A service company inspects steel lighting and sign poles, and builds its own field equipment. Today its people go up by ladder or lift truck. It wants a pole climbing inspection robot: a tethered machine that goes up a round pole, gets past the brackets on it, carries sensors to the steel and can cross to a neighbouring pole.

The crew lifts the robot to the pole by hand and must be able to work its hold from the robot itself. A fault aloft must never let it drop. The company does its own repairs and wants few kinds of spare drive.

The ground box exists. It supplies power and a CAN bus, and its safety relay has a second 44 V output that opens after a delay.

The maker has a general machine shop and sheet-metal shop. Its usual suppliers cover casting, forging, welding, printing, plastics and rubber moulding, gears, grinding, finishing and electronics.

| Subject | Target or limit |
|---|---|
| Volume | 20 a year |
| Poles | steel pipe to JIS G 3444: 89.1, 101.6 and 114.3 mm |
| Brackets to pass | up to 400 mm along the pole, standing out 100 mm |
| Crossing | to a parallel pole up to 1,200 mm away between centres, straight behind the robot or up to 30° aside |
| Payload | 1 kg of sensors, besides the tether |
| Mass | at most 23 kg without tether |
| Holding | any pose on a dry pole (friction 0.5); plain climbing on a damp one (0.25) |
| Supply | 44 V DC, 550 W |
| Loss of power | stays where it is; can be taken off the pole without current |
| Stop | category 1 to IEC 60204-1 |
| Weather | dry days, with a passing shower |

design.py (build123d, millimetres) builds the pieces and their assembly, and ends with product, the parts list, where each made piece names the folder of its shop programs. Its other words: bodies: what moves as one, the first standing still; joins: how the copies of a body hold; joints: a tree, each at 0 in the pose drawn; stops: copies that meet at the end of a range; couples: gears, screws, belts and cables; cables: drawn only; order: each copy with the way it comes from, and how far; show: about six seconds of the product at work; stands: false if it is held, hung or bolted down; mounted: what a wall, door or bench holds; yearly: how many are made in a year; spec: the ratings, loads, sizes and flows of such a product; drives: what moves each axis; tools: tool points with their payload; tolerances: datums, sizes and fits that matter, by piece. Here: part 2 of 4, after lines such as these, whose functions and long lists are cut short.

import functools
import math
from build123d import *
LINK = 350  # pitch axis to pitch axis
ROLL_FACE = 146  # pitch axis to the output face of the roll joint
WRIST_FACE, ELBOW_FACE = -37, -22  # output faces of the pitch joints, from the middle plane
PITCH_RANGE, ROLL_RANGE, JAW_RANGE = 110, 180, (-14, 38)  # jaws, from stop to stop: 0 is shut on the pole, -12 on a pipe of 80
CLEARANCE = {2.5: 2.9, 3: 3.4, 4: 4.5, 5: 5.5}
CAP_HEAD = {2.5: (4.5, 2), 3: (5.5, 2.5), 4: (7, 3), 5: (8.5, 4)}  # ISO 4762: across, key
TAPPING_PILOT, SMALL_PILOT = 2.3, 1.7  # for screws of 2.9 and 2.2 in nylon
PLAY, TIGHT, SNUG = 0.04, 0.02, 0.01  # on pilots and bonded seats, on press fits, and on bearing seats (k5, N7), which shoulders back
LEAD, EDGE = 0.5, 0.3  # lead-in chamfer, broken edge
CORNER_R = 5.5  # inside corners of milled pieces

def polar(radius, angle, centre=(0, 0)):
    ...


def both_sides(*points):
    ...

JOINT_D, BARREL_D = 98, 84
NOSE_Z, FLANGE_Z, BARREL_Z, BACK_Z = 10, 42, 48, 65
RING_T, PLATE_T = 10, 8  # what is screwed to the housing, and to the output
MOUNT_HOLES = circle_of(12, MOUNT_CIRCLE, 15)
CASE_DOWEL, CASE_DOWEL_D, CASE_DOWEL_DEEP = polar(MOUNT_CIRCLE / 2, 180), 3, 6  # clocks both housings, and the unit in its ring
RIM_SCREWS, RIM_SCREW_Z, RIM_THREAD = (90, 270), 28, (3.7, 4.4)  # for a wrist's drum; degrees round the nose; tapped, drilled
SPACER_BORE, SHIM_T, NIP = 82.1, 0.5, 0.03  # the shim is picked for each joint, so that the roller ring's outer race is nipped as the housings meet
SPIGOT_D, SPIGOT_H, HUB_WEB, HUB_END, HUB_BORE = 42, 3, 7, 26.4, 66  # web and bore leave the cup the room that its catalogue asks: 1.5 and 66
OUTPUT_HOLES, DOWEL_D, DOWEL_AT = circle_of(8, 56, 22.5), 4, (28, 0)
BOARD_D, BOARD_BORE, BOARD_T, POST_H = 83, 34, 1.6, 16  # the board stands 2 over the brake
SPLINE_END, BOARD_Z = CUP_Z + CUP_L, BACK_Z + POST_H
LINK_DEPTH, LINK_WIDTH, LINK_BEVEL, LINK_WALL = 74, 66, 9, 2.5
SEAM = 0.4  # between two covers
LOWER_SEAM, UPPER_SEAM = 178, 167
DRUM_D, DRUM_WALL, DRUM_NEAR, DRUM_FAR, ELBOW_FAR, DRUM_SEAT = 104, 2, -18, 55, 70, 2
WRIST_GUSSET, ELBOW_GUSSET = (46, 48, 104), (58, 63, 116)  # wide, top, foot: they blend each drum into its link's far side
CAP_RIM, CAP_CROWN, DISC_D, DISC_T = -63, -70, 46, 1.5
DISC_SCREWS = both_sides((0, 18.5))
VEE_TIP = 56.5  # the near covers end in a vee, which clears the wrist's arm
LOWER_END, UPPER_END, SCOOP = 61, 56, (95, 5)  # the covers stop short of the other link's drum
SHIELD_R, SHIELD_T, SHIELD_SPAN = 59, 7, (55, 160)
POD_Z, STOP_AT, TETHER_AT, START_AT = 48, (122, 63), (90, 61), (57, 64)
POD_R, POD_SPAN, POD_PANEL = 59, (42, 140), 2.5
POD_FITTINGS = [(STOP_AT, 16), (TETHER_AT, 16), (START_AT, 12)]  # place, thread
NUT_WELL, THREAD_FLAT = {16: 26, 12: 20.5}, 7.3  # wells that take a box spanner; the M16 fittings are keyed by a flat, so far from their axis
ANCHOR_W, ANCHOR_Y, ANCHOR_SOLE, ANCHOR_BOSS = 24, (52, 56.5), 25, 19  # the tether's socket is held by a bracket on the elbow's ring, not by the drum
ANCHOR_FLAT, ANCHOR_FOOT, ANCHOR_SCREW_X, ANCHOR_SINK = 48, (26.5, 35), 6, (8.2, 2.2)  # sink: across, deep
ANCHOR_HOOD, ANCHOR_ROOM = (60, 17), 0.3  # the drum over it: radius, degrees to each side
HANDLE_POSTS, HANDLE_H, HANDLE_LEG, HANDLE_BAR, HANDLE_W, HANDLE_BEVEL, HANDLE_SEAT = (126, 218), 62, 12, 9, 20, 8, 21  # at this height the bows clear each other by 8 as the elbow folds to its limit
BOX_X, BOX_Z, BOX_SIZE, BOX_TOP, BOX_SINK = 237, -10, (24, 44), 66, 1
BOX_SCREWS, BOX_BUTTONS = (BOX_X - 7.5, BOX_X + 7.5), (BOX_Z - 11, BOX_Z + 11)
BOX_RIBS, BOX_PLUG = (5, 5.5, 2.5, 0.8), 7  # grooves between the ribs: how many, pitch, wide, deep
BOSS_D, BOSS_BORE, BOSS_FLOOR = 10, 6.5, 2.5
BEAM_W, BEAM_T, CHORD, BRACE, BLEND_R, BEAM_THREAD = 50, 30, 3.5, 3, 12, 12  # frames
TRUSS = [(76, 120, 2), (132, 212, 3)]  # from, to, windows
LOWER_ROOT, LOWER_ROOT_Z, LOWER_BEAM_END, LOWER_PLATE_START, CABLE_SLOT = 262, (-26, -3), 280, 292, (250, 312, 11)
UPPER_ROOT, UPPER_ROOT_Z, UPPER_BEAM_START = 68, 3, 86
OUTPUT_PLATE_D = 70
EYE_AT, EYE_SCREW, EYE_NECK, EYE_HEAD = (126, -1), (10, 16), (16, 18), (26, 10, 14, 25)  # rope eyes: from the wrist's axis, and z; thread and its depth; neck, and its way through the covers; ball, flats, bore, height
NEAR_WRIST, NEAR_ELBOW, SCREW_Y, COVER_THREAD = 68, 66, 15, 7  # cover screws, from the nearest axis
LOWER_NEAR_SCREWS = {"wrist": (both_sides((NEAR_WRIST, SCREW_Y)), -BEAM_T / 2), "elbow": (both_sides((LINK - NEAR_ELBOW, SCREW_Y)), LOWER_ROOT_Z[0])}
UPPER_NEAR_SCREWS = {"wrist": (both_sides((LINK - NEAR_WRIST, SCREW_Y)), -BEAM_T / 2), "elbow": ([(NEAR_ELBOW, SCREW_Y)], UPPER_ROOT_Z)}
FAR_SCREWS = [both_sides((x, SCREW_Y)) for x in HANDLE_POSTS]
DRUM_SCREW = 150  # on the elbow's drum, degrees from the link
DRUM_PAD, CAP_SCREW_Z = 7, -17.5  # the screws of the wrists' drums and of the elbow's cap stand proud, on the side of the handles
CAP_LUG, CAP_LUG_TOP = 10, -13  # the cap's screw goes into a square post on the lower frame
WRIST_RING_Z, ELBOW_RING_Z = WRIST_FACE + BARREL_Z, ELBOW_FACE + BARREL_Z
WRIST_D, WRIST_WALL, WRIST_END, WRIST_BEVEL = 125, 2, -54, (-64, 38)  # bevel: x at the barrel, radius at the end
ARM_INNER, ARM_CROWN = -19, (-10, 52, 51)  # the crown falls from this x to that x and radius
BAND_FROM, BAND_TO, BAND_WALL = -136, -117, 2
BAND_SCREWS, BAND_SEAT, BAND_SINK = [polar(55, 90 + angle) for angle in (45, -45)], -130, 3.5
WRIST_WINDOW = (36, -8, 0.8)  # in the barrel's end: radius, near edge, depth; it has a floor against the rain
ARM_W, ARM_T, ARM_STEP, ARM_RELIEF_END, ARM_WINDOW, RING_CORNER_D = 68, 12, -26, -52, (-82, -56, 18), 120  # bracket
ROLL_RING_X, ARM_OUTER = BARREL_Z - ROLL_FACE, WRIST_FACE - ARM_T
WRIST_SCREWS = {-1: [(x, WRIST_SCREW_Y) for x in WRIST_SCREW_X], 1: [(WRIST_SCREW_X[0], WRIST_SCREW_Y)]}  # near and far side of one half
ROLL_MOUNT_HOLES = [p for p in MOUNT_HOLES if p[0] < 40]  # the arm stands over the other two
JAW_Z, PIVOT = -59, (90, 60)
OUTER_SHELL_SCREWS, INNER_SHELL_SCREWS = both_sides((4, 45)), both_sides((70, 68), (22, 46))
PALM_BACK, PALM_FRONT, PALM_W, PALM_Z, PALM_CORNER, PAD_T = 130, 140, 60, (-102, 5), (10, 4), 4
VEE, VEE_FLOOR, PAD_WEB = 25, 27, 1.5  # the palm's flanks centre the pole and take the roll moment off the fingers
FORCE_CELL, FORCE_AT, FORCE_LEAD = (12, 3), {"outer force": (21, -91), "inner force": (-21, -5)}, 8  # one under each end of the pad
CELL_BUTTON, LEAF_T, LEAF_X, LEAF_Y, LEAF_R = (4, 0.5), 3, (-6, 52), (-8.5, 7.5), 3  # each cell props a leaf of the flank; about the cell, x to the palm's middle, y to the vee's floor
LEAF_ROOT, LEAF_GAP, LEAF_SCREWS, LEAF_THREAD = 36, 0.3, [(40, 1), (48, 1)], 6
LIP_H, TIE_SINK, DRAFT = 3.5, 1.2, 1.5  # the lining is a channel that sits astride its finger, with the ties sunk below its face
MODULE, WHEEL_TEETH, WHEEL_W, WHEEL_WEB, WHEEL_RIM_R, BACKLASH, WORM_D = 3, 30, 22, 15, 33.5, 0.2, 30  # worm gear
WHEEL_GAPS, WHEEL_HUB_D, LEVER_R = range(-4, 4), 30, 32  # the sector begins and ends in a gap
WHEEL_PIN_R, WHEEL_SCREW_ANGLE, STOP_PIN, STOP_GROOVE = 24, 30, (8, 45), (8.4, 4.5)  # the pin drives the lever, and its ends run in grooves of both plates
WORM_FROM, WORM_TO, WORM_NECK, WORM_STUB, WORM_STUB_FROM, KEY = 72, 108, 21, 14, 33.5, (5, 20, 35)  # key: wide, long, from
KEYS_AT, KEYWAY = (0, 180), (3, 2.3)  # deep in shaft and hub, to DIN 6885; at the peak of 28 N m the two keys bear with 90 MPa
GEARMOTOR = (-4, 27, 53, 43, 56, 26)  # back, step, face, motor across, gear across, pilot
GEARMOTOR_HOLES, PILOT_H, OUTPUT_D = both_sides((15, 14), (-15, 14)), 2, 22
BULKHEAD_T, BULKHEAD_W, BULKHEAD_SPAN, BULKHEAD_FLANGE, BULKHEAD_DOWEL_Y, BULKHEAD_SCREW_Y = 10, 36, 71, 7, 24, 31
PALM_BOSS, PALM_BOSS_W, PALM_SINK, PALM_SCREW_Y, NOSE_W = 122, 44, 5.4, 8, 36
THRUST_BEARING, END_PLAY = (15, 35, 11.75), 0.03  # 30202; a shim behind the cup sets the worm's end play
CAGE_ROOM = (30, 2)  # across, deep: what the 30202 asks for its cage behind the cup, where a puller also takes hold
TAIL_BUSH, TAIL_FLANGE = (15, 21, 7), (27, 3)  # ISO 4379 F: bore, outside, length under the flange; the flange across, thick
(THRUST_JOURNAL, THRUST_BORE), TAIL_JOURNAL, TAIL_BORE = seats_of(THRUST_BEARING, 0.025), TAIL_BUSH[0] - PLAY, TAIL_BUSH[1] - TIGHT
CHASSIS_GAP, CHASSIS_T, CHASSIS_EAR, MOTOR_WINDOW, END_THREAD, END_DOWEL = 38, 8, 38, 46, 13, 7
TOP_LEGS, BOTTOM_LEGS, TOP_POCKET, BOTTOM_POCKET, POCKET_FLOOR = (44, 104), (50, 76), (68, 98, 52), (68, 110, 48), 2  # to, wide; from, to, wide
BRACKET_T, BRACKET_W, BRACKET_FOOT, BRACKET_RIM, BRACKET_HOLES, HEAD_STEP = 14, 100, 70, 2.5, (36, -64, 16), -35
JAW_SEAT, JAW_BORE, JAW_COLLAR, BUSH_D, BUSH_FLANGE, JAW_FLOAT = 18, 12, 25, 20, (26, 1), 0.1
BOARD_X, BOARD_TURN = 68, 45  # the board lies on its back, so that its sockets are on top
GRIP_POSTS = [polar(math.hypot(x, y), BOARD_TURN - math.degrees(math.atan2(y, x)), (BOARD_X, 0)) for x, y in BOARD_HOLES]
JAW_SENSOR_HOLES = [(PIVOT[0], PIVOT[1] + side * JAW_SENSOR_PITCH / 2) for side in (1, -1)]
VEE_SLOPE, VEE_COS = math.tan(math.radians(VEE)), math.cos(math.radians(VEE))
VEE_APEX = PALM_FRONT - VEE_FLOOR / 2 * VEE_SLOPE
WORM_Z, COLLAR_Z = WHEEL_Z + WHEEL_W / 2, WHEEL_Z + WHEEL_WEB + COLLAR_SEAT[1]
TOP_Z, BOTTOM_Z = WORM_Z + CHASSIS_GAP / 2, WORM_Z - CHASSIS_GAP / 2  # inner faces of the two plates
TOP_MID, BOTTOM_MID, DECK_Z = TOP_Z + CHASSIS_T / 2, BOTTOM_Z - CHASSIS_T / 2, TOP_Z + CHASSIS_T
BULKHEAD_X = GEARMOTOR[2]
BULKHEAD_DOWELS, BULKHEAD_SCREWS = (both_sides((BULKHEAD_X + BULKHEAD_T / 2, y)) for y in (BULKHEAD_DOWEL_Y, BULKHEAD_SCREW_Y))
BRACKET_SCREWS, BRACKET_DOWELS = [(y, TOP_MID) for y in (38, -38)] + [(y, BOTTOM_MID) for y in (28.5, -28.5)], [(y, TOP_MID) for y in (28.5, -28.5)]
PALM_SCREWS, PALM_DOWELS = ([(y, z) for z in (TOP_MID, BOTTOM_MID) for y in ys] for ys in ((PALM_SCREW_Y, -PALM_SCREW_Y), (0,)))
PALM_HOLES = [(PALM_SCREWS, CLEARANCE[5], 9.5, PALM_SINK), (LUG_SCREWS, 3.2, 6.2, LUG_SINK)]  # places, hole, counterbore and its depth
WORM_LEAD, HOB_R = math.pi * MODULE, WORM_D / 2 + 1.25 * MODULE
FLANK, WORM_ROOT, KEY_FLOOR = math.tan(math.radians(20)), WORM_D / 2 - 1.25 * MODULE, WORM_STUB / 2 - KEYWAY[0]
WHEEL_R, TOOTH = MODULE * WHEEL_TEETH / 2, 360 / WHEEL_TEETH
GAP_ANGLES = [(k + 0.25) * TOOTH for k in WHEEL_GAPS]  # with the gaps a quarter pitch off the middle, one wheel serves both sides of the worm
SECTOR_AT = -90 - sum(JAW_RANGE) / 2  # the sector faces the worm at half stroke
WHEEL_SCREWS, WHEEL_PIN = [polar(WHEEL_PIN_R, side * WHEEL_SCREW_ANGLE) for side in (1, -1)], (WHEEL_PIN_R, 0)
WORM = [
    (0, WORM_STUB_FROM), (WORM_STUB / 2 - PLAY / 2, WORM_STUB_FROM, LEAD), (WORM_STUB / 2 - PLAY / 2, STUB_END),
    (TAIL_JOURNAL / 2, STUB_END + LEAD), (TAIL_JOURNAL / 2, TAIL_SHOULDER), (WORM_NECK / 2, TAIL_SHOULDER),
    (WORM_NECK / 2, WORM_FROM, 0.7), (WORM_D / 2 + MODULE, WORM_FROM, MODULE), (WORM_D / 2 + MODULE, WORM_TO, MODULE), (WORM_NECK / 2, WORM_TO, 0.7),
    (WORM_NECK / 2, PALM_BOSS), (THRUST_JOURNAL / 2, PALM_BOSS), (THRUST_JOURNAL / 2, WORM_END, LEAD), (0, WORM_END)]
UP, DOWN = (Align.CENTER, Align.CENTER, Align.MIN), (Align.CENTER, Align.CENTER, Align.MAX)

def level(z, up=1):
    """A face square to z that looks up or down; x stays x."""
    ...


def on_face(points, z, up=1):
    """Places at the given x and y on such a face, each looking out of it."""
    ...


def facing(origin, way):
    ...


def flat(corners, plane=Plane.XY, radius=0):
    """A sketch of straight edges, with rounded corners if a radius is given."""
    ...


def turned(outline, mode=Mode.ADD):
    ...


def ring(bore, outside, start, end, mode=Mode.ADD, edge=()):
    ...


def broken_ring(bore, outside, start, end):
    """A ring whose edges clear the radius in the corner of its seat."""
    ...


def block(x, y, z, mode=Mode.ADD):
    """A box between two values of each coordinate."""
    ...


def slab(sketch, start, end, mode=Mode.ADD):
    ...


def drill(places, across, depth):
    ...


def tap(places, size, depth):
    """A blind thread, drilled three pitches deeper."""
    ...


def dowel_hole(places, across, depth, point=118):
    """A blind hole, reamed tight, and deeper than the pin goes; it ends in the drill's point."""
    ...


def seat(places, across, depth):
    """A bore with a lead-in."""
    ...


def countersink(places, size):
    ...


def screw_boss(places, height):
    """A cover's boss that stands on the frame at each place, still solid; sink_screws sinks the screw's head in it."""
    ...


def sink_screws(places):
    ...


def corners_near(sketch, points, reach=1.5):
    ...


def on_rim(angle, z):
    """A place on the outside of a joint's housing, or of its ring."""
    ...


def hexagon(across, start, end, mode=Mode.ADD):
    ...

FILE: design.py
# ================================================================ link frames and wrist bracket
def truss_windows():
    """Triangles that point to one chord and the other in turn."""
    windows, edge = [], BEAM_W / 2 - CHORD
    for start, end, count in TRUSS:
        nodes = [start] + [start + (end - start) * k / (count - 1) for k in range(count)] + [end]
        for k in range(count):
            side = edge * (-1) ** k
            triangle = flat([(nodes[k], side), (nodes[k + 1], -side), (nodes[k + 2], side)])
            inside = offset(triangle, -BRACE / 2, kind=Kind.INTERSECTION, mode=Mode.PRIVATE)
            windows.append(flat([(v.X, v.Y) for v in inside.vertices()], radius=CORNER_R))
    return windows


def eye(centre, across, towards):
    """A round end on a bar of the beam's width, blended into it."""
    with BuildSketch() as sketch:
        with Locations((centre, 0)):
            Circle(across / 2)
        with Locations(((centre + towards) / 2, 0)):
            Rectangle(abs(towards - centre), BEAM_W)
        meet = centre + math.copysign(math.sqrt(across**2 - BEAM_W**2) / 2, towards - centre)
        fillet(corners_near(sketch, both_sides((meet, BEAM_W / 2))), BLEND_R)
    return sketch.sketch


def bar(start, end):
    """A length of the beam, clear of both joints."""
    with BuildSketch() as sketch:
        with Locations(((start + end) / 2, 0)):
            Rectangle(end - start, BEAM_W)
        with Locations((0, 0), (LINK, 0)):
            Circle(JOINT_D / 2 + 1, mode=Mode.SUBTRACT)
    return sketch.sketch


def moved(points, x):
    return [(px + x, py) for px, py in points]


ELBOW_DRUM_SCREW = on_rim(DRUM_SCREW, ELBOW_RING_Z + RING_T / 2)
WRIST_DRUM_SCREW, CAP_SCREW = on_rim(90, WRIST_FACE + RIM_SCREW_Z), Pos(LINK, 0, 0) * on_rim(90, CAP_SCREW_Z)


def on_anchor(y):
    """Places of the tether anchor's two screws."""
    return [facing((side * ANCHOR_SCREW_X, y, ELBOW_RING_Z + RING_T / 2), (0, 1, 0)) for side in (1, -1)]


def ring_dowel(x):
    """On the side away from the beam."""
    return (x - CASE_DOWEL[0] if x else CASE_DOWEL[0]), 0


def joint_ring(x, z, towards):
    slab(eye(x, JOINT_D, towards), z, z + RING_T)
    seat(on_face([(x, 0)], z, -1), BARREL_D, RING_T)
    drill(on_face(moved(MOUNT_HOLES, x), z + RING_T), CLEARANCE[3], RING_T)
    drill(on_face([ring_dowel(x)], z + RING_T), CASE_DOWEL_D + PLAY / 2, RING_T)


def output_holes(at):
    """Pilot, dowel and screws for a joint's hub, from the face that it bears on."""
    seat([at], SPIGOT_D, PLATE_T)
    drill([at * Pos(x, y) for x, y in OUTPUT_HOLES], CLEARANCE[5], PLATE_T)
    drill([at * Pos(*DOWEL_AT)], DOWEL_D + PLAY / 2, PLATE_T)


def on_beam(xs, z, height=0):
    """Places on the handle's side of the beam."""
    return [facing((x, BEAM_W / 2 + height, z), (0, 1, 0)) for x in xs]


def eye_place(x):
    """For the rope eye near the wrist at x: on the beam's side away from the handle."""
    return facing((abs(x - EYE_AT[0]), -BEAM_W / 2, EYE_AT[1]), (0, -1, 0))


def beam_holes(near_screws):
    for window in truss_windows():
        slab(window, -BEAM_T / 2, BEAM_T / 2, Mode.SUBTRACT)
    tap(on_beam(HANDLE_POSTS, 0), 4, BEAM_THREAD)
    tap(on_beam(BOX_SCREWS, BOX_Z), 3, BEAM_THREAD)
    tap(on_face(FAR_SCREWS[0] + FAR_SCREWS[1], BEAM_T / 2), 3, COVER_THREAD)
    for points, z in near_screws.values():
        tap(on_face(points, z, -1), 3, COVER_THREAD)


def output_plate():
    """The lower link's end at the elbow, with an arm out to the rim of its cap."""
    with BuildSketch() as plate:
        add(eye(LINK, OUTPUT_PLATE_D, LOWER_PLATE_START))
        with Locations((LINK, JOINT_D / 4)):
            Rectangle(CAP_LUG, JOINT_D / 2)
        meet = math.sqrt(OUTPUT_PLATE_D**2 - CAP_LUG**2) / 2
        fillet(corners_near(plate, [(LINK + side * CAP_LUG / 2, meet) for side in (1, -1)]), BLEND_R)
    return plate.sketch


def make_lower_frame():
    with BuildPart() as frame:
        slab(bar(0, LOWER_BEAM_END), -BEAM_T / 2, BEAM_T / 2)
        slab(bar(LOWER_ROOT, LINK), *LOWER_ROOT_Z)
        slab(output_plate(), ELBOW_FACE - PLATE_T, ELBOW_FACE)
        block((LINK - CAP_LUG / 2, LINK + CAP_LUG / 2), (JOINT_D / 2 - CAP_LUG, JOINT_D / 2), (ELBOW_FACE, CAP_LUG_TOP))
        drill([CAP_SCREW], 3, CAP_LUG)
        joint_ring(0, WRIST_RING_Z, NEAR_WRIST)
        output_holes(Pos(LINK, 0, ELBOW_FACE))
        with BuildSketch() as slot:
            with Locations((sum(CABLE_SLOT[:2]) / 2, 0)):
                SlotOverall(CABLE_SLOT[1] - CABLE_SLOT[0], CABLE_SLOT[2])
        extrude(slot.sketch, LINK_WIDTH, both=True, mode=Mode.SUBTRACT)
        beam_holes(LOWER_NEAR_SCREWS)
        tap([eye_place(0)], *EYE_SCREW)
    return frame.part


def make_upper_frame():
    with BuildPart() as frame:
        slab(bar(UPPER_BEAM_START, LINK), -BEAM_T / 2, BEAM_T / 2)
        slab(bar(0, UPPER_BEAM_START), UPPER_ROOT_Z, BEAM_T / 2)
        slab(bar(0, UPPER_ROOT), BEAM_T / 2, ELBOW_RING_Z + RING_T)
        joint_ring(0, ELBOW_RING_Z, UPPER_ROOT)
        joint_ring(LINK, WRIST_RING_Z, LINK - NEAR_WRIST)
        block((-ANCHOR_W, ANCHOR_W), (ANCHOR_FLAT, JOINT_D), (ELBOW_RING_Z, ELBOW_RING_Z + RING_T), Mode.SUBTRACT)
        drill(on_anchor(ANCHOR_FLAT), 4, RING_T)
        drill([ELBOW_DRUM_SCREW], 3, RING_T)
        beam_holes(UPPER_NEAR_SCREWS)
        tap([eye_place(LINK)], *EYE_SCREW)
    return frame.part


def anchor_outline(y, spare=0):
    with BuildSketch(Plane((0, y, POD_Z), (1, 0, 0), (0, -1, 0))) as outline:
        Circle(ANCHOR_W / 2 + spare)
        Rectangle(ANCHOR_W + 2 * spare, POD_Z - ANCHOR_SOLE + spare, align=(Align.CENTER, Align.MAX))
        fillet(outline.vertices().group_by(Axis.Y)[0], 2 + spare)
    return outline.sketch


def keyed_hole(at, thread):
    with BuildSketch(at) as keyed:
        Circle(thread / 2 + 0.15)
        split(bisect_by=Plane.YZ.offset(THREAD_FLAT + 0.15), keep=Keep.BOTTOM)
    return keyed.sketch


def make_tether_anchor():
    """Takes the tether's weight, and a snag with all the 430 N that the joints can pull, from the socket to the frame."""
    (back, front), panel = ANCHOR_Y, pod_place(TETHER_AT)
    with BuildPart() as anchor:
        extrude(anchor_outline(front), front - back)
        with BuildPart(mode=Mode.PRIVATE) as foot:
            extrude(anchor_outline(back), back - ANCHOR_FLAT)
            block((-ANCHOR_W, ANCHOR_W), (ANCHOR_FLAT, back), ANCHOR_FOOT, Mode.INTERSECT)
        add(foot.part)
        with Locations(panel):
            Cylinder(ANCHOR_BOSS / 2, TETHER_AT[1] - front, align=DOWN)
        extrude(keyed_hole(panel, 16), back - TETHER_AT[1], mode=Mode.SUBTRACT)
        drill(on_anchor(front), CLEARANCE[4], front - ANCHOR_FLAT)
        drill(on_anchor(front), *ANCHOR_SINK)
    return anchor.part


ROLL = Plane((-ROLL_FACE, 0, 0), (0, 0, -1), (1, 0, 0)).location  # the roll joint in the wrist


def make_wrist_bracket():
    """An angle: its ring holds the roll joint's housing, its arm is screwed to the pitch joint's hub."""
    back = ROLL_RING_X + RING_T
    with BuildPart() as bracket:
        with BuildSketch() as plan:
            with Locations((back / 2, 0)):
                Rectangle(-back, ARM_W)
            with Locations((back - RING_T / 2, 0)):
                Rectangle(RING_T, JOINT_D)
            Circle(ARM_W / 2)
            fillet(corners_near(plan, both_sides((back, ARM_W / 2))), CORNER_R)
            with Locations((sum(ARM_WINDOW[:2]) / 2, 0)):
                RectangleRounded(ARM_WINDOW[1] - ARM_WINDOW[0], ARM_WINDOW[2], CORNER_R, mode=Mode.SUBTRACT)
        slab(plan.sketch, ARM_OUTER, WRIST_FACE)
        block((ROLL_RING_X, back), (-JOINT_D / 2, JOINT_D / 2), (WRIST_FACE, JOINT_D / 2))
        Cylinder(RING_CORNER_D / 2, 2 * ROLL_FACE, rotation=(0, 90, 0), mode=Mode.INTERSECT)
        block((ARM_STEP, ARM_W), (-ARM_W, ARM_W), (ARM_OUTER, WRIST_FACE - PLATE_T), Mode.SUBTRACT)
        drill(on_face([(0, 0)], ARM_OUTER, -1), ARM_W - 2, ARM_T - PLATE_T)
        seat([facing((ROLL_RING_X, 0, 0), (-1, 0, 0))], BARREL_D, ARM_RELIEF_END - ROLL_RING_X)
        drill([ROLL * Pos(x, y, BARREL_Z + RING_T) for x, y in ROLL_MOUNT_HOLES], CLEARANCE[3], RING_T)
        drill([ROLL * Pos(*CASE_DOWEL, BARREL_Z + RING_T)], CASE_DOWEL_D + PLAY / 2, RING_T)
        output_holes(Pos(0, 0, WRIST_FACE))
        for side, points in WRIST_SCREWS.items():
            tap(on_face(both_sides(*points), side * JOINT_D / 2, side), 3, COVER_THREAD)
    return bracket.part


# ================================================================ link covers
def link_body(start, end, wall=0):
    """The outside of a link, or with a wall the room in it."""
    y, z, bevel = LINK_DEPTH / 2 - wall, LINK_WIDTH / 2 - wall, LINK_BEVEL - 0.6 * wall
    half = [(y - bevel, -z), (y, bevel - z), (y, z - bevel), (y - bevel, z)]
    with BuildPart() as body:
        extrude(flat(half + [(-a, -b) for a, b in half], Plane.YZ.offset(start), 7 - wall), end - start, dir=(1, 0, 0))
    return body.part


def drum_body(x, near, far, wall=0):
    with BuildPart() as body:
        with Locations((x, 0, near)):
            Cylinder(DRUM_D / 2 - wall, far - wall - near, align=UP)
        fillet(body.edges().sort_by(Axis.Z)[-1], 4 - wall)
    return body.part


def gusset(x, size, wall=0):
    """From a drum at x down to the link's far side; the bus cable runs under it."""
    (wide, top, foot), way, face = size, (-1 if x else 1), LINK_WIDTH / 2 - 1 - wall
    outline = [(30, 20), (foot - 3 * wall, 20), (foot - 3 * wall, face), (DRUM_D / 2 + 8, top - wall), (30, top - wall)]
    with BuildPart() as hump:
        extrude(flat([(x + way * a, z) for a, z in outline], Plane.XZ), wide / 2 - wall, both=True)
        fillet([edge for edge in hump.edges() if edge.center().Z > face + 1 and abs(edge.center().Y) > 1], 3 - wall)
    return hump.part


def cap_body(wall=0):
    radius = DRUM_D / 2 - wall
    with BuildPart() as body:
        with BuildSketch(Plane.XZ) as section:
            with BuildLine():
                Polyline((0, CAP_CROWN + 2 * wall), (0, 0), (radius, 0), (radius, CAP_RIM + wall))
                Line((0, CAP_CROWN + 2 * wall), (DISC_D / 2 + 1, CAP_CROWN + 2 * wall))
                TangentArc((DISC_D / 2 + 1, CAP_CROWN + 2 * wall), (radius, CAP_RIM + wall), tangent=(1, 0.08))
            make_face()
            fillet(corners_near(section, [(radius, CAP_RIM + wall)]), 5 - wall)
        revolve(axis=Axis.Z)
    return Pos(LINK, 0, 0) * body.part


def vee(x, shift=0):
    """All that lies between a wrist's axis at x and the vee that its arm sweeps up to."""
    way, reach = (-1 if x else 1), LINK_DEPTH
    flank = VEE_TIP + shift + reach * math.tan(math.radians(PITCH_RANGE - 90))
    with BuildPart() as room:
        slab(flat([(x + way * a, b) for a, b in [(-reach, -reach), (flank, -reach), (VEE_TIP + shift, 0), (flank, reach), (-reach, reach)]]), -reach, reach)
    return room.part


def cover_bosses(points, z, side):
    places = on_face(points, z, side)
    screw_boss(places, LINK_WIDTH / 2 - 1 - side * z)
    sink_screws(places)


def cover_lips(start, end):
    """Tongues on a near cover, which stand inside the far one."""
    inside = LINK_DEPTH / 2 - LINK_WALL
    for side in (1, -1):
        block((start, end), (side * (inside - 1.7), side * (inside + 1)), (-3, -SEAM / 2))
        block((start, end), (side * (inside - 1.7), side * (inside - 0.3)), (-SEAM / 2, 3))


def cover_notches():
    """Ways for the handle's legs, and for the switch box's columns and lead."""
    with BuildSketch(Plane((0, BEAM_W / 2, 0), (1, 0, 0), (0, 1, 0))) as ways:
        with Locations(*[(x, 0) for x in HANDLE_POSTS]):
            RectangleRounded(HANDLE_LEG + 1, HANDLE_W + 1, 3)
        with Locations((BOX_X, -BOX_Z)):
            SlotOverall(BOX_SCREWS[1] - BOX_SCREWS[0] + 8, 8)
    extrude(ways.sketch, LINK_DEPTH / 2 - BEAM_W / 2, mode=Mode.SUBTRACT)


def eye_notch(x):
    """Each cover has its part of the hole, so that both come off past the rope eye's neck."""
    room = (LINK_DEPTH - BEAM_W) / 2
    drill([eye_place(x) * Pos(0, 0, room)], EYE_NECK[1], room)


def keep_half(side):
    split(bisect_by=level(side * SEAM / 2, side), keep=Keep.TOP)


def neck_floor(x):
    """A tongue of the near cover that shuts the link up to the joint, under the wrist's arm."""
    half = LINK_DEPTH / 2 - LINK_WALL - 0.3
    with BuildPart() as floor:
        block((x, x + (-DRUM_D if x else DRUM_D)), (-half, half), (DRUM_NEAR, DRUM_NEAR + DRUM_WALL))
        add(vee(x, SEAM + 1), mode=Mode.INTERSECT)
        drill(on_face([(x, 0)], 0), JOINT_D + 1.6, LINK_WIDTH)
    return floor.part


def near_wrist_cover(x, seam, screws):
    way = -1 if x else 1
    span = sorted((x, seam - way * SEAM / 2))
    with BuildPart() as cover:
        add(link_body(*span))
        add(vee(x, SEAM), mode=Mode.SUBTRACT)
        add(link_body(*span, LINK_WALL) - vee(x, SEAM + LINK_WALL), mode=Mode.SUBTRACT)
        block(span, (-LINK_DEPTH / 2 + LINK_WALL, LINK_DEPTH / 2 - LINK_WALL), (-BEAM_T / 2 - 1, 0), Mode.SUBTRACT)
        keep_half(-1)
        add(neck_floor(x))
        cover_lips(*sorted((x + way * 76, seam - way * 4)))
        cover_bosses(*screws, -1)
        eye_notch(x)
        cover_notches()
    return cover.part


def drum_pad(at, size, sunk=False):
    """A pad in the wall of a drum, with the hole for the screw that holds it there."""
    with Locations(at):
        Cylinder(DRUM_PAD / 2, DRUM_SEAT if sunk else (DRUM_D - JOINT_D) / 2, align=UP)
        Cylinder(CLEARANCE[size] / 2, DRUM_D, align=UP, mode=Mode.SUBTRACT)
        if sunk:
            with Locations((0, 0, DRUM_SEAT)):
                Cylinder(BOSS_BORE / 2, DRUM_D, align=UP, mode=Mode.SUBTRACT)


def far_wrist_cover(x, seam, screws):
    way = -1 if x else 1
    span = sorted((x, seam - way * SEAM / 2))
    with BuildPart() as cover:
        add(link_body(*span))
        split(bisect_by=level(DRUM_NEAR), keep=Keep.TOP)
        add(Pos(LINK / 2, 0, SEAM / 2) * Box(2 * LINK, DRUM_D, LINK_WIDTH, align=DOWN, mode=Mode.PRIVATE) - vee(x), mode=Mode.SUBTRACT)
        add([drum_body(x, DRUM_NEAR, DRUM_FAR), gusset(x, WRIST_GUSSET)])
        add(link_body(*span, LINK_WALL), mode=Mode.SUBTRACT)
        add([drum_body(x, DRUM_NEAR, DRUM_FAR, DRUM_WALL), gusset(x, WRIST_GUSSET, DRUM_WALL)], mode=Mode.SUBTRACT)
        cover_bosses(screws, BEAM_T / 2, 1)
        drum_pad(Pos(x, 0, 0) * WRIST_DRUM_SCREW, 2.5)
        eye_notch(x)
        cover_notches()
    return cover.part


def make_lower_front():
    return near_wrist_cover(0, LOWER_SEAM, LOWER_NEAR_SCREWS["wrist"])


def make_upper_front():
    return near_wrist_cover(LINK, UPPER_SEAM, UPPER_NEAR_SCREWS["wrist"])


def make_lower_drum():
    return far_wrist_cover(0, LOWER_SEAM, FAR_SCREWS[0])


def make_upper_drum():
    return far_wrist_cover(LINK, UPPER_SEAM, FAR_SCREWS[1])


def make_elbow_cap():
    span = (LOWER_SEAM + SEAM / 2, LINK)
    with BuildPart() as cover:
        add(link_body(*span))
        add(cap_body())
        add(link_body(*span, LINK_WALL), mode=Mode.SUBTRACT)
        add(cap_body(DRUM_WALL), mode=Mode.SUBTRACT)
        keep_half(-1)
        block((LINK - DRUM_D, LINK + DRUM_D), (-DRUM_D, DRUM_D), (-1, 0), Mode.SUBTRACT)
        cover_lips(LOWER_SEAM + 4, LINK - 76)
        cover_bosses(*LOWER_NEAR_SCREWS["elbow"], -1)
        drum_pad(CAP_SCREW, 3)
        cover_notches()
        screw_boss(on_face(moved(DISC_SCREWS, LINK), CAP_CROWN + DISC_T), 7)
        drill(on_face([(LINK, 0)], CAP_CROWN, -1), DISC_D + SEAM, DISC_T)
        drill(on_face(moved(DISC_SCREWS, LINK), CAP_CROWN + DISC_T, -1), SMALL_PILOT, 6)
    return cover.part


def make_centre_disc():
    with BuildPart() as disc:
        Cylinder(DISC_D / 2, DISC_T, align=UP)
        drill(on_face(DISC_SCREWS, DISC_T), 2.5, DISC_T)
    return disc.part


def make_lower_back():
    start, end = LOWER_SEAM + SEAM / 2, LINK - LOWER_END
    with BuildPart() as cover:
        add(link_body(start, end))
        add(link_body(start, end - LINK_WALL, LINK_WALL), mode=Mode.SUBTRACT)
        keep_half(1)
        cover_bosses(FAR_SCREWS[1], BEAM_T / 2, 1)
        cover_notches()
    return cover.part


def scoop(shift=0):
    """The corner that the upper link's near cover gives up to the lower link."""
    with BuildPart() as corner:
        slope = (SCOOP[0] - UPPER_END) / (LINK_DEPTH / 2 - SCOOP[1])
        outline = [(0, LINK_DEPTH), (UPPER_END, LINK_DEPTH), (UPPER_END, -SCOOP[1]), (SCOOP[0] + slope * 5, -LINK_DEPTH / 2 - 5), (0, -LINK_DEPTH / 2 - 5)]
        slab(flat([(x + shift, y) for x, y in outline]), -LINK_WIDTH, LINK_WIDTH)
    return corner.part


def make_elbow_front():
    span = (UPPER_END - 10, UPPER_SEAM - SEAM / 2)
    with BuildPart() as cover:
        add(link_body(*span))
        add(scoop(), mode=Mode.SUBTRACT)
        add(link_body(*span, LINK_WALL) - scoop(LINK_WALL), mode=Mode.SUBTRACT)
        keep_half(-1)
        cover_lips(SCOOP[0] + 6, UPPER_SEAM - 4)
        cover_bosses(*UPPER_NEAR_SCREWS["elbow"], -1)
        cover_notches()
    return cover.part


def pod_place(at):
    angle, radius = at
    return Plane((*polar(radius, angle), POD_Z), (*polar(1, angle + 90), 0), (*polar(1, angle), 0)).location


def make_elbow_drum():
    span = (0, UPPER_SEAM - SEAM / 2)
    with BuildPart() as cover:
        add(link_body(*span))
        add(drum_body(0, 0, ELBOW_FAR))
        add(gusset(0, ELBOW_GUSSET))
        inside = DRUM_D / 2 - 1
        shield = flat([(inside, 0), (SHIELD_R, 0), (SHIELD_R, SHIELD_T / 2), (inside + 4, SHIELD_T), (inside + 4, POD_Z - 16), (inside, POD_Z - 14)], Plane.XZ)
        hump = flat([(inside - 3, POD_Z - 24), (POD_R, POD_Z - 15), (POD_R, POD_Z + 12), (inside - 3, ELBOW_FAR + 1)], Plane.XZ, 3)
        (reach, half), sole = ANCHOR_HOOD, ANCHOR_SOLE - ANCHOR_ROOM - DRUM_WALL
        hood = flat([(inside - 3, sole - 6), (reach, sole), (reach, POD_Z), (inside - 3, POD_Z)], Plane.XZ, 3)
        for section, (start, end) in ((shield, SHIELD_SPAN), (hump, POD_SPAN), (hood, (TETHER_AT[0] - half, TETHER_AT[0] + half))):
            revolve(Rot(0, 0, start) * section, Axis.Z, end - start)
        for at, thread in POD_FITTINGS:
            with Locations(pod_place(at)):
                Cone(NUT_WELL[thread] / 2 + 4, NUT_WELL[thread] / 2 + 1.5, at[1] - DRUM_D / 2 + 4, align=DOWN)
        add(link_body(*span, LINK_WALL), mode=Mode.SUBTRACT)
        add(drum_body(0, 0, ELBOW_FAR, DRUM_WALL), mode=Mode.SUBTRACT)
        add(gusset(0, ELBOW_GUSSET, DRUM_WALL), mode=Mode.SUBTRACT)
        for at, thread in POD_FITTINGS:
            extrude(keyed_hole(pod_place(at), thread), -POD_PANEL, mode=Mode.SUBTRACT)
            drill([pod_place(at) * Pos(0, 0, -POD_PANEL)], NUT_WELL[thread], at[1] - DRUM_D / 2 + 3)
        extrude(anchor_outline(ANCHOR_Y[1] + ANCHOR_ROOM, ANCHOR_ROOM), ANCHOR_W / 2, mode=Mode.SUBTRACT)
        drill([pod_place(TETHER_AT)], ANCHOR_BOSS + 2 * ANCHOR_ROOM, POD_PANEL)
        drill(on_anchor(DRUM_D), ANCHOR_SINK[0], DRUM_D - ANCHOR_Y[1])
        keep_half(1)
        cover_bosses(FAR_SCREWS[0], BEAM_T / 2, 1)
        drum_pad(ELBOW_DRUM_SCREW, 3, sunk=True)
        cover_notches()
    return cover.part


def make_switch_box():
    top = Plane((BOX_X, BOX_TOP, BOX_Z), (1, 0, 0), (0, 1, 0))
    with BuildPart() as box:
        with BuildSketch(top):
            RectangleRounded(*BOX_SIZE, 8)
        extrude(amount=LINK_DEPTH / 2 - LINK_BEVEL - BOX_TOP)
        fillet(box.faces().sort_by(Axis.Y)[-1].edges(), 1.5)
        with BuildSketch(top.offset(-POD_PANEL)):
            RectangleRounded(BOX_SIZE[0] - 4, BOX_SIZE[1] - 4, 6)
        extrude(amount=-BOX_TOP, mode=Mode.SUBTRACT)
        add(link_body(0, LINK, -0.3), mode=Mode.SUBTRACT)
        count, pitch, wide, deep = BOX_RIBS
        with BuildSketch(top.offset(-4)) as grooves:
            with GridLocations(BOX_SIZE[0], pitch, 2, count):
                Rectangle(2 * deep, wide)
        extrude(grooves.sketch, LINK_DEPTH / 2 + 8 - BOX_TOP, mode=Mode.SUBTRACT)
        with Locations(*on_beam(BOX_SCREWS, BOX_Z)):
            Cylinder(3.6, BOX_TOP - 1 - BEAM_W / 2, align=UP)
            Cylinder(CLEARANCE[3] / 2, BOX_TOP, align=UP, mode=Mode.SUBTRACT)
        drill(on_beam(BOX_SCREWS, BOX_Z, BOX_TOP - BEAM_W / 2), 6, BOX_SINK)
        drill([facing((BOX_X, BOX_TOP, z), (0, 1, 0)) for z in BOX_BUTTONS], 12.3, POD_PANEL)
    return box.part


def make_handle():
    """Stands on the beam, through the covers."""
    (first, second), foot, top = HANDLE_POSTS, BEAM_W / 2, BEAM_W / 2 + HANDLE_H
    outside = [(first - HANDLE_LEG / 2, top), (second + HANDLE_LEG / 2, top)]
    inside = [(first + HANDLE_LEG / 2, top - HANDLE_BAR), (second - HANDLE_LEG / 2, top - HANDLE_BAR)]
    with BuildPart() as handle:
        with BuildSketch() as bow:
            add(flat([(outside[0][0], foot), *outside, (outside[1][0], foot), (inside[1][0], foot), *inside[::-1], (inside[0][0], foot)]))
            chamfer(corners_near(bow, outside), HANDLE_BEVEL)
            fillet(corners_near(bow, inside), HANDLE_BEVEL / 2)
        extrude(amount=HANDLE_W / 2, both=True)
        fillet([edge for edge in handle.edges() if abs(edge.center().Z) > 1 and edge.center().Y > foot + 1], 3)
        drill(on_beam(HANDLE_POSTS, 0, HANDLE_H), CLEARANCE[4], HANDLE_H)
        drill(on_beam(HANDLE_POSTS, 0, HANDLE_H), CAP_HEAD[4][0] + 0.7, HANDLE_H - HANDLE_SEAT)
    return handle.part


def make_rope_eye():
    """A turned ball with two flats, bored for a rope's snap hook; it stands on the beam, through the covers."""
    ball, thick, bore, high = EYE_HEAD
    thread_r, neck_r, end = EYE_SCREW[0] / 2, EYE_NECK[0] / 2, 1 - EYE_SCREW[1]
    with BuildPart() as rope_eye:
        turned([(0, end), (thread_r, end, 1), (thread_r, 0), (neck_r, 0), (neck_r, high), (0, high)])
        with Locations((0, 0, high)):
            Sphere(ball / 2)
        for side in (1, -1):
            block((-ball, ball), (side * thick / 2, side * ball), ((LINK_DEPTH - BEAM_W) / 2 + 2, high + ball), Mode.SUBTRACT)
        drill([facing((0, thick / 2, high), (0, 1, 0))], bore, thick)
    return rope_eye.part

# ================================================================ wrist covers
def wrist_body(wall=0):
    """A barrel with a bevelled end, and one crowned arm that runs on round the pitch axis."""
    radius, arm = WRIST_D / 2 - wall, DRUM_D / 2 - wall
    start, (crown_from, crown_to, crown_r), (bevel_x, bevel_r) = BAND_FROM - wall, ARM_CROWN, WRIST_BEVEL
    slope = (WRIST_END - bevel_x) / (WRIST_D / 2 - bevel_r)
    with BuildPart() as body:
        with BuildSketch(Plane.XZ) as flank:
            with BuildLine():
                Polyline((arm - 11, -66), (0, -66), (0, ARM_INNER - wall), (arm, ARM_INNER - wall), (arm, -32))
                TangentArc((arm, -32), (arm - 11, -66), tangent=(0, -1))
            make_face()
        revolve(flank.sketch, Axis.Z)
        for turn in (90, -90):
            extrude(Rot(0, 0, turn) * flank.sketch, 80, dir=(-1, 0, 0))
        revolve(flat([(start, 0), (start, radius + 5), (bevel_x - 5 * slope - wall, radius + 5), (WRIST_END - wall, bevel_r - wall), (WRIST_END - wall, 0)]), Axis.X)
        with BuildSketch() as crown:
            with BuildLine():
                Polyline((crown_to + 2, crown_r - wall), (crown_to + 2, 0), (start, 0), (start, radius), (crown_from, radius))
                TangentArc((crown_from, radius), (crown_to + 2, crown_r - wall), tangent=(1, 0))
            make_face()
        revolve(Rot(90, 0, 0) * crown.sketch, Axis.X, mode=Mode.INTERSECT)
    return body.part


@functools.cache
def wrist_half():
    spigot = WRIST_D / 2 - BAND_WALL - 0.2
    with BuildPart() as half:
        add(wrist_body())
        split(bisect_by=Plane.YZ.offset(BAND_TO + SEAM / 2), keep=Keep.TOP)
        add(wrist_body(WRIST_WALL), mode=Mode.SUBTRACT)
        revolve(flat([(BAND_SEAT, spigot - 1.8), (BAND_SEAT, spigot), (BAND_TO + SEAM / 2, spigot), (BAND_TO + SEAM / 2, spigot + 1), (BAND_TO + 3, spigot + 1), (BAND_TO + 3, spigot - 1.8)]), Axis.X)
        drill(on_face([(0, 0)], ARM_INNER), JOINT_D + 1.4, WRIST_WALL)
        radius, edge, deep = WRIST_WINDOW
        with BuildSketch(Plane.YZ.offset(WRIST_END)) as window:
            Circle(radius)
            split(bisect_by=Plane.ZX.offset(edge), keep=Keep.TOP)
        extrude(window.sketch, -deep, mode=Mode.SUBTRACT)
        with Locations(*[ROLL * at for at in on_face(BAND_SCREWS, ROLL_FACE + BAND_SEAT)]):
            Cylinder(4, 12, align=UP)
            Cylinder(TAPPING_PILOT / 2, 10, align=UP, mode=Mode.SUBTRACT)
        for side, points in WRIST_SCREWS.items():
            places = on_face(points, side * JOINT_D / 2, side)
            with BuildPart(mode=Mode.PRIVATE) as bosses:
                screw_boss(places, 14)
                add(wrist_body(WRIST_WALL / 2), mode=Mode.INTERSECT)
            add(bosses.part)
            sink_screws(places)
        split(bisect_by=Plane((0, SEAM / 2, 0), z_dir=(0, 1, 0)), keep=Keep.TOP)
    return half.part


def make_wrist_cover_left():
    return wrist_half()


def make_wrist_cover_right():
    with BuildPart() as cover:
        add(mirror(wrist_half(), Plane.XZ, mode=Mode.PRIVATE))
    return cover.part


def make_wrist_band():
    """Half of the ring that closes the barrel round the joint's nose; it comes off sideways with its cover, while the gripper stays on."""
    start, end, seat_z = ROLL_FACE + BAND_FROM, ROLL_FACE + BAND_TO - SEAM / 2, ROLL_FACE + BAND_SEAT
    with BuildPart() as band:
        ring(JOINT_D + 1, WRIST_D, start, end)
        fillet(band.edges().filter_by(GeomType.CIRCLE).group_by(Axis.Z)[0].sort_by(SortBy.RADIUS)[-1], 3)
        turned([(0, start + BAND_WALL), (WRIST_D / 2 - BAND_WALL, start + BAND_WALL, 1), (WRIST_D / 2 - BAND_WALL, end), (0, end)], Mode.SUBTRACT)
        with Locations(*on_face(BAND_SCREWS, start + 1)):
            Cylinder(4.8, seat_z - start - 1, align=UP)
        drill(on_face(BAND_SCREWS, start, -1), 3.2, seat_z - start)
        drill(on_face(BAND_SCREWS, start, -1), 6.2, BAND_SINK)
        split(bisect_by=Plane((0, SEAM / 2, 0), z_dir=(0, 1, 0)), keep=Keep.TOP)
    return band.part


# ================================================================ gripper chassis and drive
GRIP_HUB = Plane((0, 0, 0), (0, 0, 1), (-1, 0, 0)).location  # the roll joint's hub in the gripper
WORM_AXIS = Plane((0, 0, WORM_Z), (0, 0, 1), (1, 0, 0)).location  # z along the worm, x up
GRIP_BOARD = Pos(BOARD_X, 0, DECK_Z + POST_H + BOARD_T) * Rot(0, 0, BOARD_TURN) * Rot(180, 0, 0) * Pos(0, 0, -BOARD_Z)  # in place of a joint's frame


def on_end(points, x, way=1):
    """Places at the given y and z on a face square to x."""
    return [facing((x, y, z), (way, 0, 0)) for y, z in points]


def make_gripper_bracket():
    """Both plates butt on its face, and are screwed to it from behind."""
    head, foot, side = OUTPUT_PLATE_D / 2, BRACKET_FOOT / 2, BRACKET_W / 2
    shoulder, sole = DECK_Z + BRACKET_RIM, BOTTOM_Z - CHASSIS_T - BRACKET_RIM
    half = [(head, 0), (head, shoulder), (side, shoulder), (side, BOTTOM_Z), (foot, BOTTOM_Z), (foot, sole)]
    with BuildPart() as bracket:
        with BuildSketch(Plane.YZ) as outline:
            add(flat(half + [(-y, z) for y, z in half[::-1]]))
            Circle(head)
            fillet(corners_near(outline, [(way * y, z) for y, z in (half[1], half[4]) for way in (1, -1)]), CORNER_R)
            chamfer(corners_near(outline, [(foot, sole), (-foot, sole)]), BRACKET_RIM)
            with Locations((0, WORM_Z)):
                Circle(MOTOR_WINDOW / 2 - 0.5, mode=Mode.SUBTRACT)
            with Locations(*[(way * BRACKET_HOLES[0], BRACKET_HOLES[1]) for way in (1, -1)]):
                Circle(BRACKET_HOLES[2] / 2, mode=Mode.SUBTRACT)
        extrude(amount=BRACKET_T)
        block((PLATE_T, BRACKET_T), (-side, side), (HEAD_STEP, head), Mode.SUBTRACT)
        output_holes(GRIP_HUB)
        countersink([GRIP_HUB * at for at in on_face(OUTPUT_HOLES, -PLATE_T, -1)], 5)
        drill(on_end(BRACKET_SCREWS, BRACKET_T), CLEARANCE[5], BRACKET_T)
        drill(on_end(BRACKET_DOWELS, BRACKET_T), DOWEL_D + PLAY / 2, BRACKET_T)
        tap(on_face(OUTER_SHELL_SCREWS, BOTTOM_Z, -1), 3, COVER_THREAD)
    return bracket.part


def stop_groove(side):
    """The stop pin meets its ends at both ends of the jaw's range."""
    spare = math.degrees((STOP_GROOVE[0] - STOP_PIN[0]) / 2 / WHEEL_PIN_R)
    with BuildSketch() as groove:
        with BuildLine(mode=Mode.PRIVATE) as path:
            CenterArc((PIVOT[0], side * PIVOT[1]), WHEEL_PIN_R, side * (SECTOR_AT + JAW_RANGE[0] + spare), side * (JAW_RANGE[1] - JAW_RANGE[0] - 2 * spare))
        SlotArc(path.line.edge(), STOP_GROOVE[0])
    return groove.sketch


def end_holes(side):
    """In a plate's ends: the threads, and the dowels."""
    z = WORM_Z + side * (CHASSIS_GAP + CHASSIS_T) / 2
    return [on_end([p for p in back if p[1] == z], BRACKET_T, -1) + on_end([p for p in front if p[1] == z], PALM_BACK)
            for back, front in ((BRACKET_SCREWS, PALM_SCREWS), (BRACKET_DOWELS, PALM_DOWELS))]


def chassis_plate(z, side, legs, pocket):
    """One of the two plates that the jaws turn between; side is 1 above them, -1 below. With bulkhead, palm and wheels they box the worm in, and keep its grease."""
    ear, slot = CHASSIS_EAR / 2, MOTOR_WINDOW / 2
    half = [(BULKHEAD_X, slot), (BRACKET_T, slot), (BRACKET_T, legs[1] / 2), (legs[0], legs[1] / 2), (PIVOT[0] - 26, PIVOT[1] + ear),
            (PIVOT[0] + ear, PIVOT[1] + ear), (PIVOT[0] + ear, PIVOT[1] - ear), (PALM_BACK, NOSE_W / 2)]
    with BuildSketch() as outline:
        add(flat(half + [(x, -y) for x, y in half[::-1]]))
        fillet(corners_near(outline, both_sides(half[5])), ear - 0.5)
        fillet(corners_near(outline, both_sides(half[3], half[4], half[6])), 8)
        fillet(corners_near(outline, both_sides(half[0])), 3.5)
    slab(outline.sketch, *sorted((z, z + side * CHASSIS_T)))
    with BuildSketch() as room:
        with Locations((sum(pocket[:2]) / 2, 0)):
            RectangleRounded(pocket[1] - pocket[0], pocket[2], CORNER_R)
    slab(room.sketch, *sorted((z, z + side * (CHASSIS_T - POCKET_FLOOR))), Mode.SUBTRACT)
    for way in (1, -1):
        slab(stop_groove(way), *sorted((z, z + side * STOP_GROOVE[1])), Mode.SUBTRACT)
    seat(on_face(both_sides(PIVOT), z, -side), BUSH_D - TIGHT, CHASSIS_T)
    drill(on_face(BULKHEAD_SCREWS, z, -side), CLEARANCE[4], CHASSIS_T)
    drill(on_face(BULKHEAD_DOWELS, z, -side), DOWEL_D + PLAY / 2, CHASSIS_T)
    threads, dowels = end_holes(side)
    tap(threads, 5, END_THREAD)
    dowel_hole(dowels, DOWEL_D, END_DOWEL)


def make_top_plate():
    with BuildPart() as plate:
        chassis_plate(TOP_Z, 1, TOP_LEGS, TOP_POCKET)
        drill(on_face(GRIP_POSTS + INNER_SHELL_SCREWS + JAW_SENSOR_HOLES, TOP_Z, -1), 3, CHASSIS_T)
    return plate.part


def make_bottom_plate():
    with BuildPart() as plate:
        chassis_plate(BOTTOM_Z, -1, BOTTOM_LEGS, BOTTOM_POCKET)
    return plate.part


def on_flanges(y):
    return [facing((side * CHASSIS_GAP / 2, way * y, BULKHEAD_T / 2), (side, 0, 0)) for side in (1, -1) for way in (1, -1)]


def make_bulkhead():
    """z along the worm, x up. The wheels swing in between its flanges."""
    inside = CHASSIS_GAP / 2 - BULKHEAD_FLANGE
    with BuildPart() as bulkhead:
        with BuildSketch() as outline:
            Rectangle(CHASSIS_GAP, BULKHEAD_W)
            with GridLocations(CHASSIS_GAP - BULKHEAD_FLANGE, 0, 2, 1):
                Rectangle(BULKHEAD_FLANGE, BULKHEAD_SPAN)
            fillet(corners_near(outline, both_sides((inside, BULKHEAD_W / 2), (-inside, BULKHEAD_W / 2))), 3.2)
        extrude(amount=BULKHEAD_T)
        seat(on_face([(0, 0)], BULKHEAD_T), TAIL_BORE, TAIL_BUSH[2])
        seat(on_face([(0, 0)], 0, -1), GEARMOTOR[5], BULKHEAD_T - TAIL_BUSH[2])
        drill(on_face(GEARMOTOR_HOLES, BULKHEAD_T), CLEARANCE[4], BULKHEAD_T)
        drill(on_flanges(BULKHEAD_SCREW_Y), 4, BULKHEAD_FLANGE)
        drill(on_flanges(BULKHEAD_DOWEL_Y), DOWEL_D - TIGHT, BULKHEAD_FLANGE)
    return bulkhead.part


def on_palm(points, sunk=0):
    return on_end(points, PALM_FRONT - sunk)


def on_flank(y, z):
    """On the metal of the palm's vee; x looks to the palm's middle."""
    return Plane((VEE_APEX + abs(y) * VEE_SLOPE, y, z), (0, 0, math.copysign(1, y)), (*polar(1, -math.copysign(VEE, y)), 0)).location


def under_cell(spot):
    return on_flank(*spot) * Pos(0, 0, -LEAF_T - FORCE_CELL[1])


def force_leads():
    """Behind the middle of each force cell."""
    return [(at.Y, at.Z) for at in [under_cell(spot).position for spot in FORCE_AT.values()]]


def leaf_rebate(end):
    """Open to the palm's side."""
    left, inner = LEAF_X[0] - LEAF_GAP, LEAF_Y[1] + LEAF_GAP
    return flat([(left, -PALM_W / 2), (end, -PALM_W / 2), (end, inner), (left, inner)], radius=LEAF_R)


def behind_vee(flank=0, floor=0):
    """All that lies behind the palm's face, or behind a layer that is so thick on flanks and floor."""
    apex, front = VEE_APEX + flank / VEE_COS, PALM_FRONT + floor
    half = [(PALM_BOSS - 10, PALM_W), (apex + PALM_W * VEE_SLOPE, PALM_W), (front, (front - apex) / VEE_SLOPE)]
    with BuildPart() as room:
        slab(flat(half + [(x, -y) for x, y in half[::-1]]), PALM_Z[0] - PALM_W, PALM_Z[1] + PALM_W)
    return room.part


def palm_outline(x, spare=0):
    """Its outer corners follow the shell's rib."""
    side, low = PALM_W / 2 + spare, PALM_Z[0] - spare
    half = [(side, PALM_Z[1] + spare), (side, low + PALM_CORNER[1]), (side - PALM_CORNER[0], low)]
    return flat(half + [(-y, z) for y, z in half[::-1]], Plane.YZ.offset(x), 2)


def make_palm():
    """Bears on the pole through its pad, and takes the worm's thrust in its boss."""
    with BuildPart() as palm:
        extrude(palm_outline(PALM_BACK), PALM_W / 2, dir=(1, 0, 0))
        add(behind_vee(), mode=Mode.INTERSECT)
        block((PALM_BOSS, PALM_BACK), (-PALM_BOSS_W / 2, PALM_BOSS_W / 2), (BOTTOM_Z + PLAY, TOP_Z - PLAY))
        boss = on_end([(0, WORM_Z)], PALM_BOSS, -1)
        seat(boss, THRUST_BORE, THRUST_BEARING[2] + SHIM_T)
        drill(boss, CAGE_ROOM[0], THRUST_BEARING[2] + CAGE_ROOM[1])
        for points, across, head, sink in PALM_HOLES:
            drill(on_palm(points), across, PALM_FRONT - PALM_BACK)
            drill(on_palm(points), head, sink)
        drill(on_palm(PALM_DOWELS), DOWEL_D + PLAY / 2, PALM_FRONT - PALM_BACK)
        for flank in [on_flank(*spot) for spot in FORCE_AT.values()]:
            extrude(flank * leaf_rebate(LEAF_X[1] + LEAF_GAP), -LEAF_T, mode=Mode.SUBTRACT)
            extrude(flank * leaf_rebate(LEAF_ROOT), -LEAF_T - LEAF_GAP, mode=Mode.SUBTRACT)
            drill([flank], FORCE_CELL[0] + 0.1, LEAF_T + FORCE_CELL[1])
            tap([flank * at for at in on_face(LEAF_SCREWS, -LEAF_T)], 3, LEAF_THREAD)
        drill(on_end(force_leads(), PALM_BACK, -1), FORCE_LEAD, PALM_W / 2)
    return palm.part


def make_sensor_leaf():
    """Spans the flank wherever a pipe of 80 to 120 bears, and brings its load to the cell's button: about 20 N as the palm is pressed home, 125 at the full grip."""
    with BuildPart() as leaf:
        slab(flat([(LEAF_X[0], LEAF_Y[0]), (LEAF_X[1], LEAF_Y[0]), (LEAF_X[1], LEAF_Y[1]), (LEAF_X[0], LEAF_Y[1])], radius=LEAF_R), 0, LEAF_T)
        drill(on_face(LEAF_SCREWS, LEAF_T), CLEARANCE[3], LEAF_T)
        countersink(on_face(LEAF_SCREWS, LEAF_T), 3)
    return leaf.part


def make_palm_pad():
    """The palm's screws come out through its holes."""
    with BuildPart() as pad:
        spread = PALM_W / 2 * math.tan(math.radians(DRAFT))
        loft([palm_outline(PALM_FRONT), palm_outline(PALM_FRONT + PALM_W / 2, -spread)])
        add(behind_vee(PAD_T, PAD_WEB), mode=Mode.INTERSECT)
        add(behind_vee(), mode=Mode.SUBTRACT)
        for points, _, head, _ in PALM_HOLES:
            with Locations(*on_palm(points)):
                Cone(head / 2, head / 2 + spread, PALM_W / 2, align=UP, mode=Mode.SUBTRACT)
    return pad.part


def make_force_sensor():
    with BuildPart() as cell:
        broken_ring(0, FORCE_CELL[0], 0, FORCE_CELL[1] - CELL_BUTTON[1])
        ring(0, CELL_BUTTON[0], 0, FORCE_CELL[1])
    return cell.part


def make_gearmotor():
    """Its motor's shaft ends in a hex socket: a cordless driver slips the brake, and winds the jaws open without current."""
    back, step, face, motor, gear, pilot = GEARMOTOR
    bore, floor = OUTPUT_D / 2 + 0.05, WORM_STUB_FROM - 3
    with BuildPart() as case:
        turned([(0, back), (motor / 2, back, 1), (motor / 2, step), (gear / 2, step, 1), (gear / 2, face, 1), (pilot / 2 - PLAY / 2, face), (pilot / 2 - PLAY / 2, face + PILOT_H, EDGE),
                (bore, face + PILOT_H), (bore, face - 4), (bore + 2, face - 4), (bore + 2, floor), (0, floor)])
        drill(on_face(GEARMOTOR_HOLES, face), 4, 8)
        hexagon(4, back, back + 6, Mode.SUBTRACT)
    return case.part


def make_gearmotor_output():
    face = GEARMOTOR[2]
    with BuildPart() as output:
        ring(0, OUTPUT_D + 4, WORM_STUB_FROM - 2.95, face - 4.05)
        ring(0, OUTPUT_D, WORM_STUB_FROM, face + PILOT_H)
        ring(0, WORM_STUB, WORM_STUB_FROM - 1, face + PILOT_H, Mode.SUBTRACT)
        with Locations(*[Rot(0, 0, angle) for angle in KEYS_AT]):
            block((0, WORM_STUB / 2 + KEYWAY[1]), (-KEY[0] / 2, KEY[0] / 2), (WORM_STUB_FROM - 1, face + PILOT_H), Mode.SUBTRACT)
    return output.part


def key_outline():
    with BuildSketch(Plane((KEY_FLOOR, 0, KEY[2] + KEY[1] / 2), (0, 0, 1), (1, 0, 0))) as outline:
        SlotOverall(KEY[1], KEY[0])
    return outline.sketch


def make_key():
    with BuildPart() as key:
        extrude(key_outline(), KEY[0])
    return key.part


def make_worm():
    """One start, right-handed, with a lead angle of 5.7 degrees; it runs in a stiff, waterproof grease with MoS2."""
    outside = WORM_D / 2 + MODULE + 0.5
    half = [WORM_LEAD / 4 + (radius - WORM_D / 2) * FLANK for radius in (WORM_ROOT, outside)]
    gap = flat([(WORM_ROOT, -half[0]), (outside, -half[1]), (outside, half[1]), (WORM_ROOT, half[0])], Plane.XZ)
    turn = Solid.sweep(gap.face(), Wire([Edge.make_helix(WORM_LEAD, WORM_LEAD, WORM_D / 2)]), is_frenet=True)
    with BuildPart() as worm:
        turned(WORM)
        for k in range(-3, 3):
            add(Pos(0, 0, PIVOT[0] + k * WORM_LEAD) * turn, mode=Mode.SUBTRACT)
        for angle in KEYS_AT:
            extrude(Rot(0, 0, angle) * key_outline(), KEY[0], mode=Mode.SUBTRACT)
    return worm.part


def make_tail_bush():
    """Its flange stands on z = 0, and takes the worm's thrust when the jaws open against their stops. It runs in the worm's grease; its bore is H8 once it is pressed in."""
    (bore, outside, long), (flange, thick) = TAIL_BUSH, TAIL_FLANGE
    with BuildPart() as bush:
        turned([(bore / 2, -long, EDGE), (outside / 2, -long, LEAD), (outside / 2, 0), (flange / 2, 0), (flange / 2, thick, EDGE), (bore / 2, thick, LEAD)])
    return bush.part


def gap_flank(radius, height, side):
    """A point of a gap's flank: the farthest that a hob of the worm's form reaches at this radius and height, as the two roll together."""
    most, reach = math.acos(min(1, (PIVOT[1] - math.sqrt(HOB_R**2 - height**2)) / radius)), []
    for turn in (most * k / 40 for k in range(-40, 41)):
        inward = PIVOT[1] - radius * math.cos(turn)
        middle = WORM_LEAD * math.atan2(height, inward) / math.tau
        half = WORM_LEAD / 4 + BACKLASH / 2 - (math.hypot(inward, height) - WORM_D / 2) * FLANK
        reach.append(side * (turn - (radius * math.sin(turn) - middle) / WHEEL_R) + half / WHEEL_R)
    return polar(radius, side * math.degrees(max(reach)))


def tooth_gap():
    """One gap, about +x. Its floor and flanks wrap round the worm, so that the two touch along a line."""
    sections = []
    for height in ((WHEEL_W / 2 + 0.5) * k / 3 for k in range(-3, 4)):
        root, tip = PIVOT[1] - math.sqrt(HOB_R**2 - height**2), WHEEL_R + MODULE + 0.5
        left, right = ([gap_flank(root + (tip - root) * k / 5, height, side) for k in range(6)] for side in (1, -1))
        with BuildSketch(level(WHEEL_W / 2 + height)) as section:
            with BuildLine():
                Spline(*left), Spline(*right), Line(left[0], right[0]), Line(left[-1], right[-1])
            make_face()
        sections.append(section.sketch)
    with BuildPart() as gap:
        loft(sections)
    return gap.part


def wheel_blank():
    """The lever lies on its web, inside the rim."""
    first, last, far = GAP_ANGLES[0], GAP_ANGLES[-1], 2 * WHEEL_R
    flare = math.degrees(math.acos(WHEEL_HUB_D / 2 / WHEEL_RIM_R))
    with BuildPart() as blank:
        with BuildSketch() as outline:
            add(flat([polar(WHEEL_HUB_D / 2, first - flare), polar(WHEEL_RIM_R, first), polar(far, first), polar(far, last), polar(WHEEL_RIM_R, last), polar(WHEEL_HUB_D / 2, last + flare)]))
            Circle(WHEEL_R + MODULE, mode=Mode.INTERSECT)
            Circle(WHEEL_HUB_D / 2)
        extrude(amount=WHEEL_W)
        drill(on_face([(0, 0)], WHEEL_W), 2 * WHEEL_RIM_R, WHEEL_W - WHEEL_WEB)
        seat(on_face([(0, 0)], WHEEL_WEB), JAW_SEAT, WHEEL_WEB)
        drill(on_face(WHEEL_SCREWS, WHEEL_WEB), 5, WHEEL_WEB)
        drill(on_face([WHEEL_PIN], WHEEL_WEB), STOP_PIN[0] - TIGHT, WHEEL_WEB)
    return blank.part


def make_worm_wheel():
    """At the full grip two teeth carry 4.4 kN, with 105 MPa at their roots and 470 on their flanks; at the rated grip, 35 and 270."""
    gap = tooth_gap()
    with BuildPart() as wheel:
        add(wheel_blank())
        add([Rot(0, 0, angle) * gap for angle in GAP_ANGLES], mode=Mode.SUBTRACT)
    return wheel.part
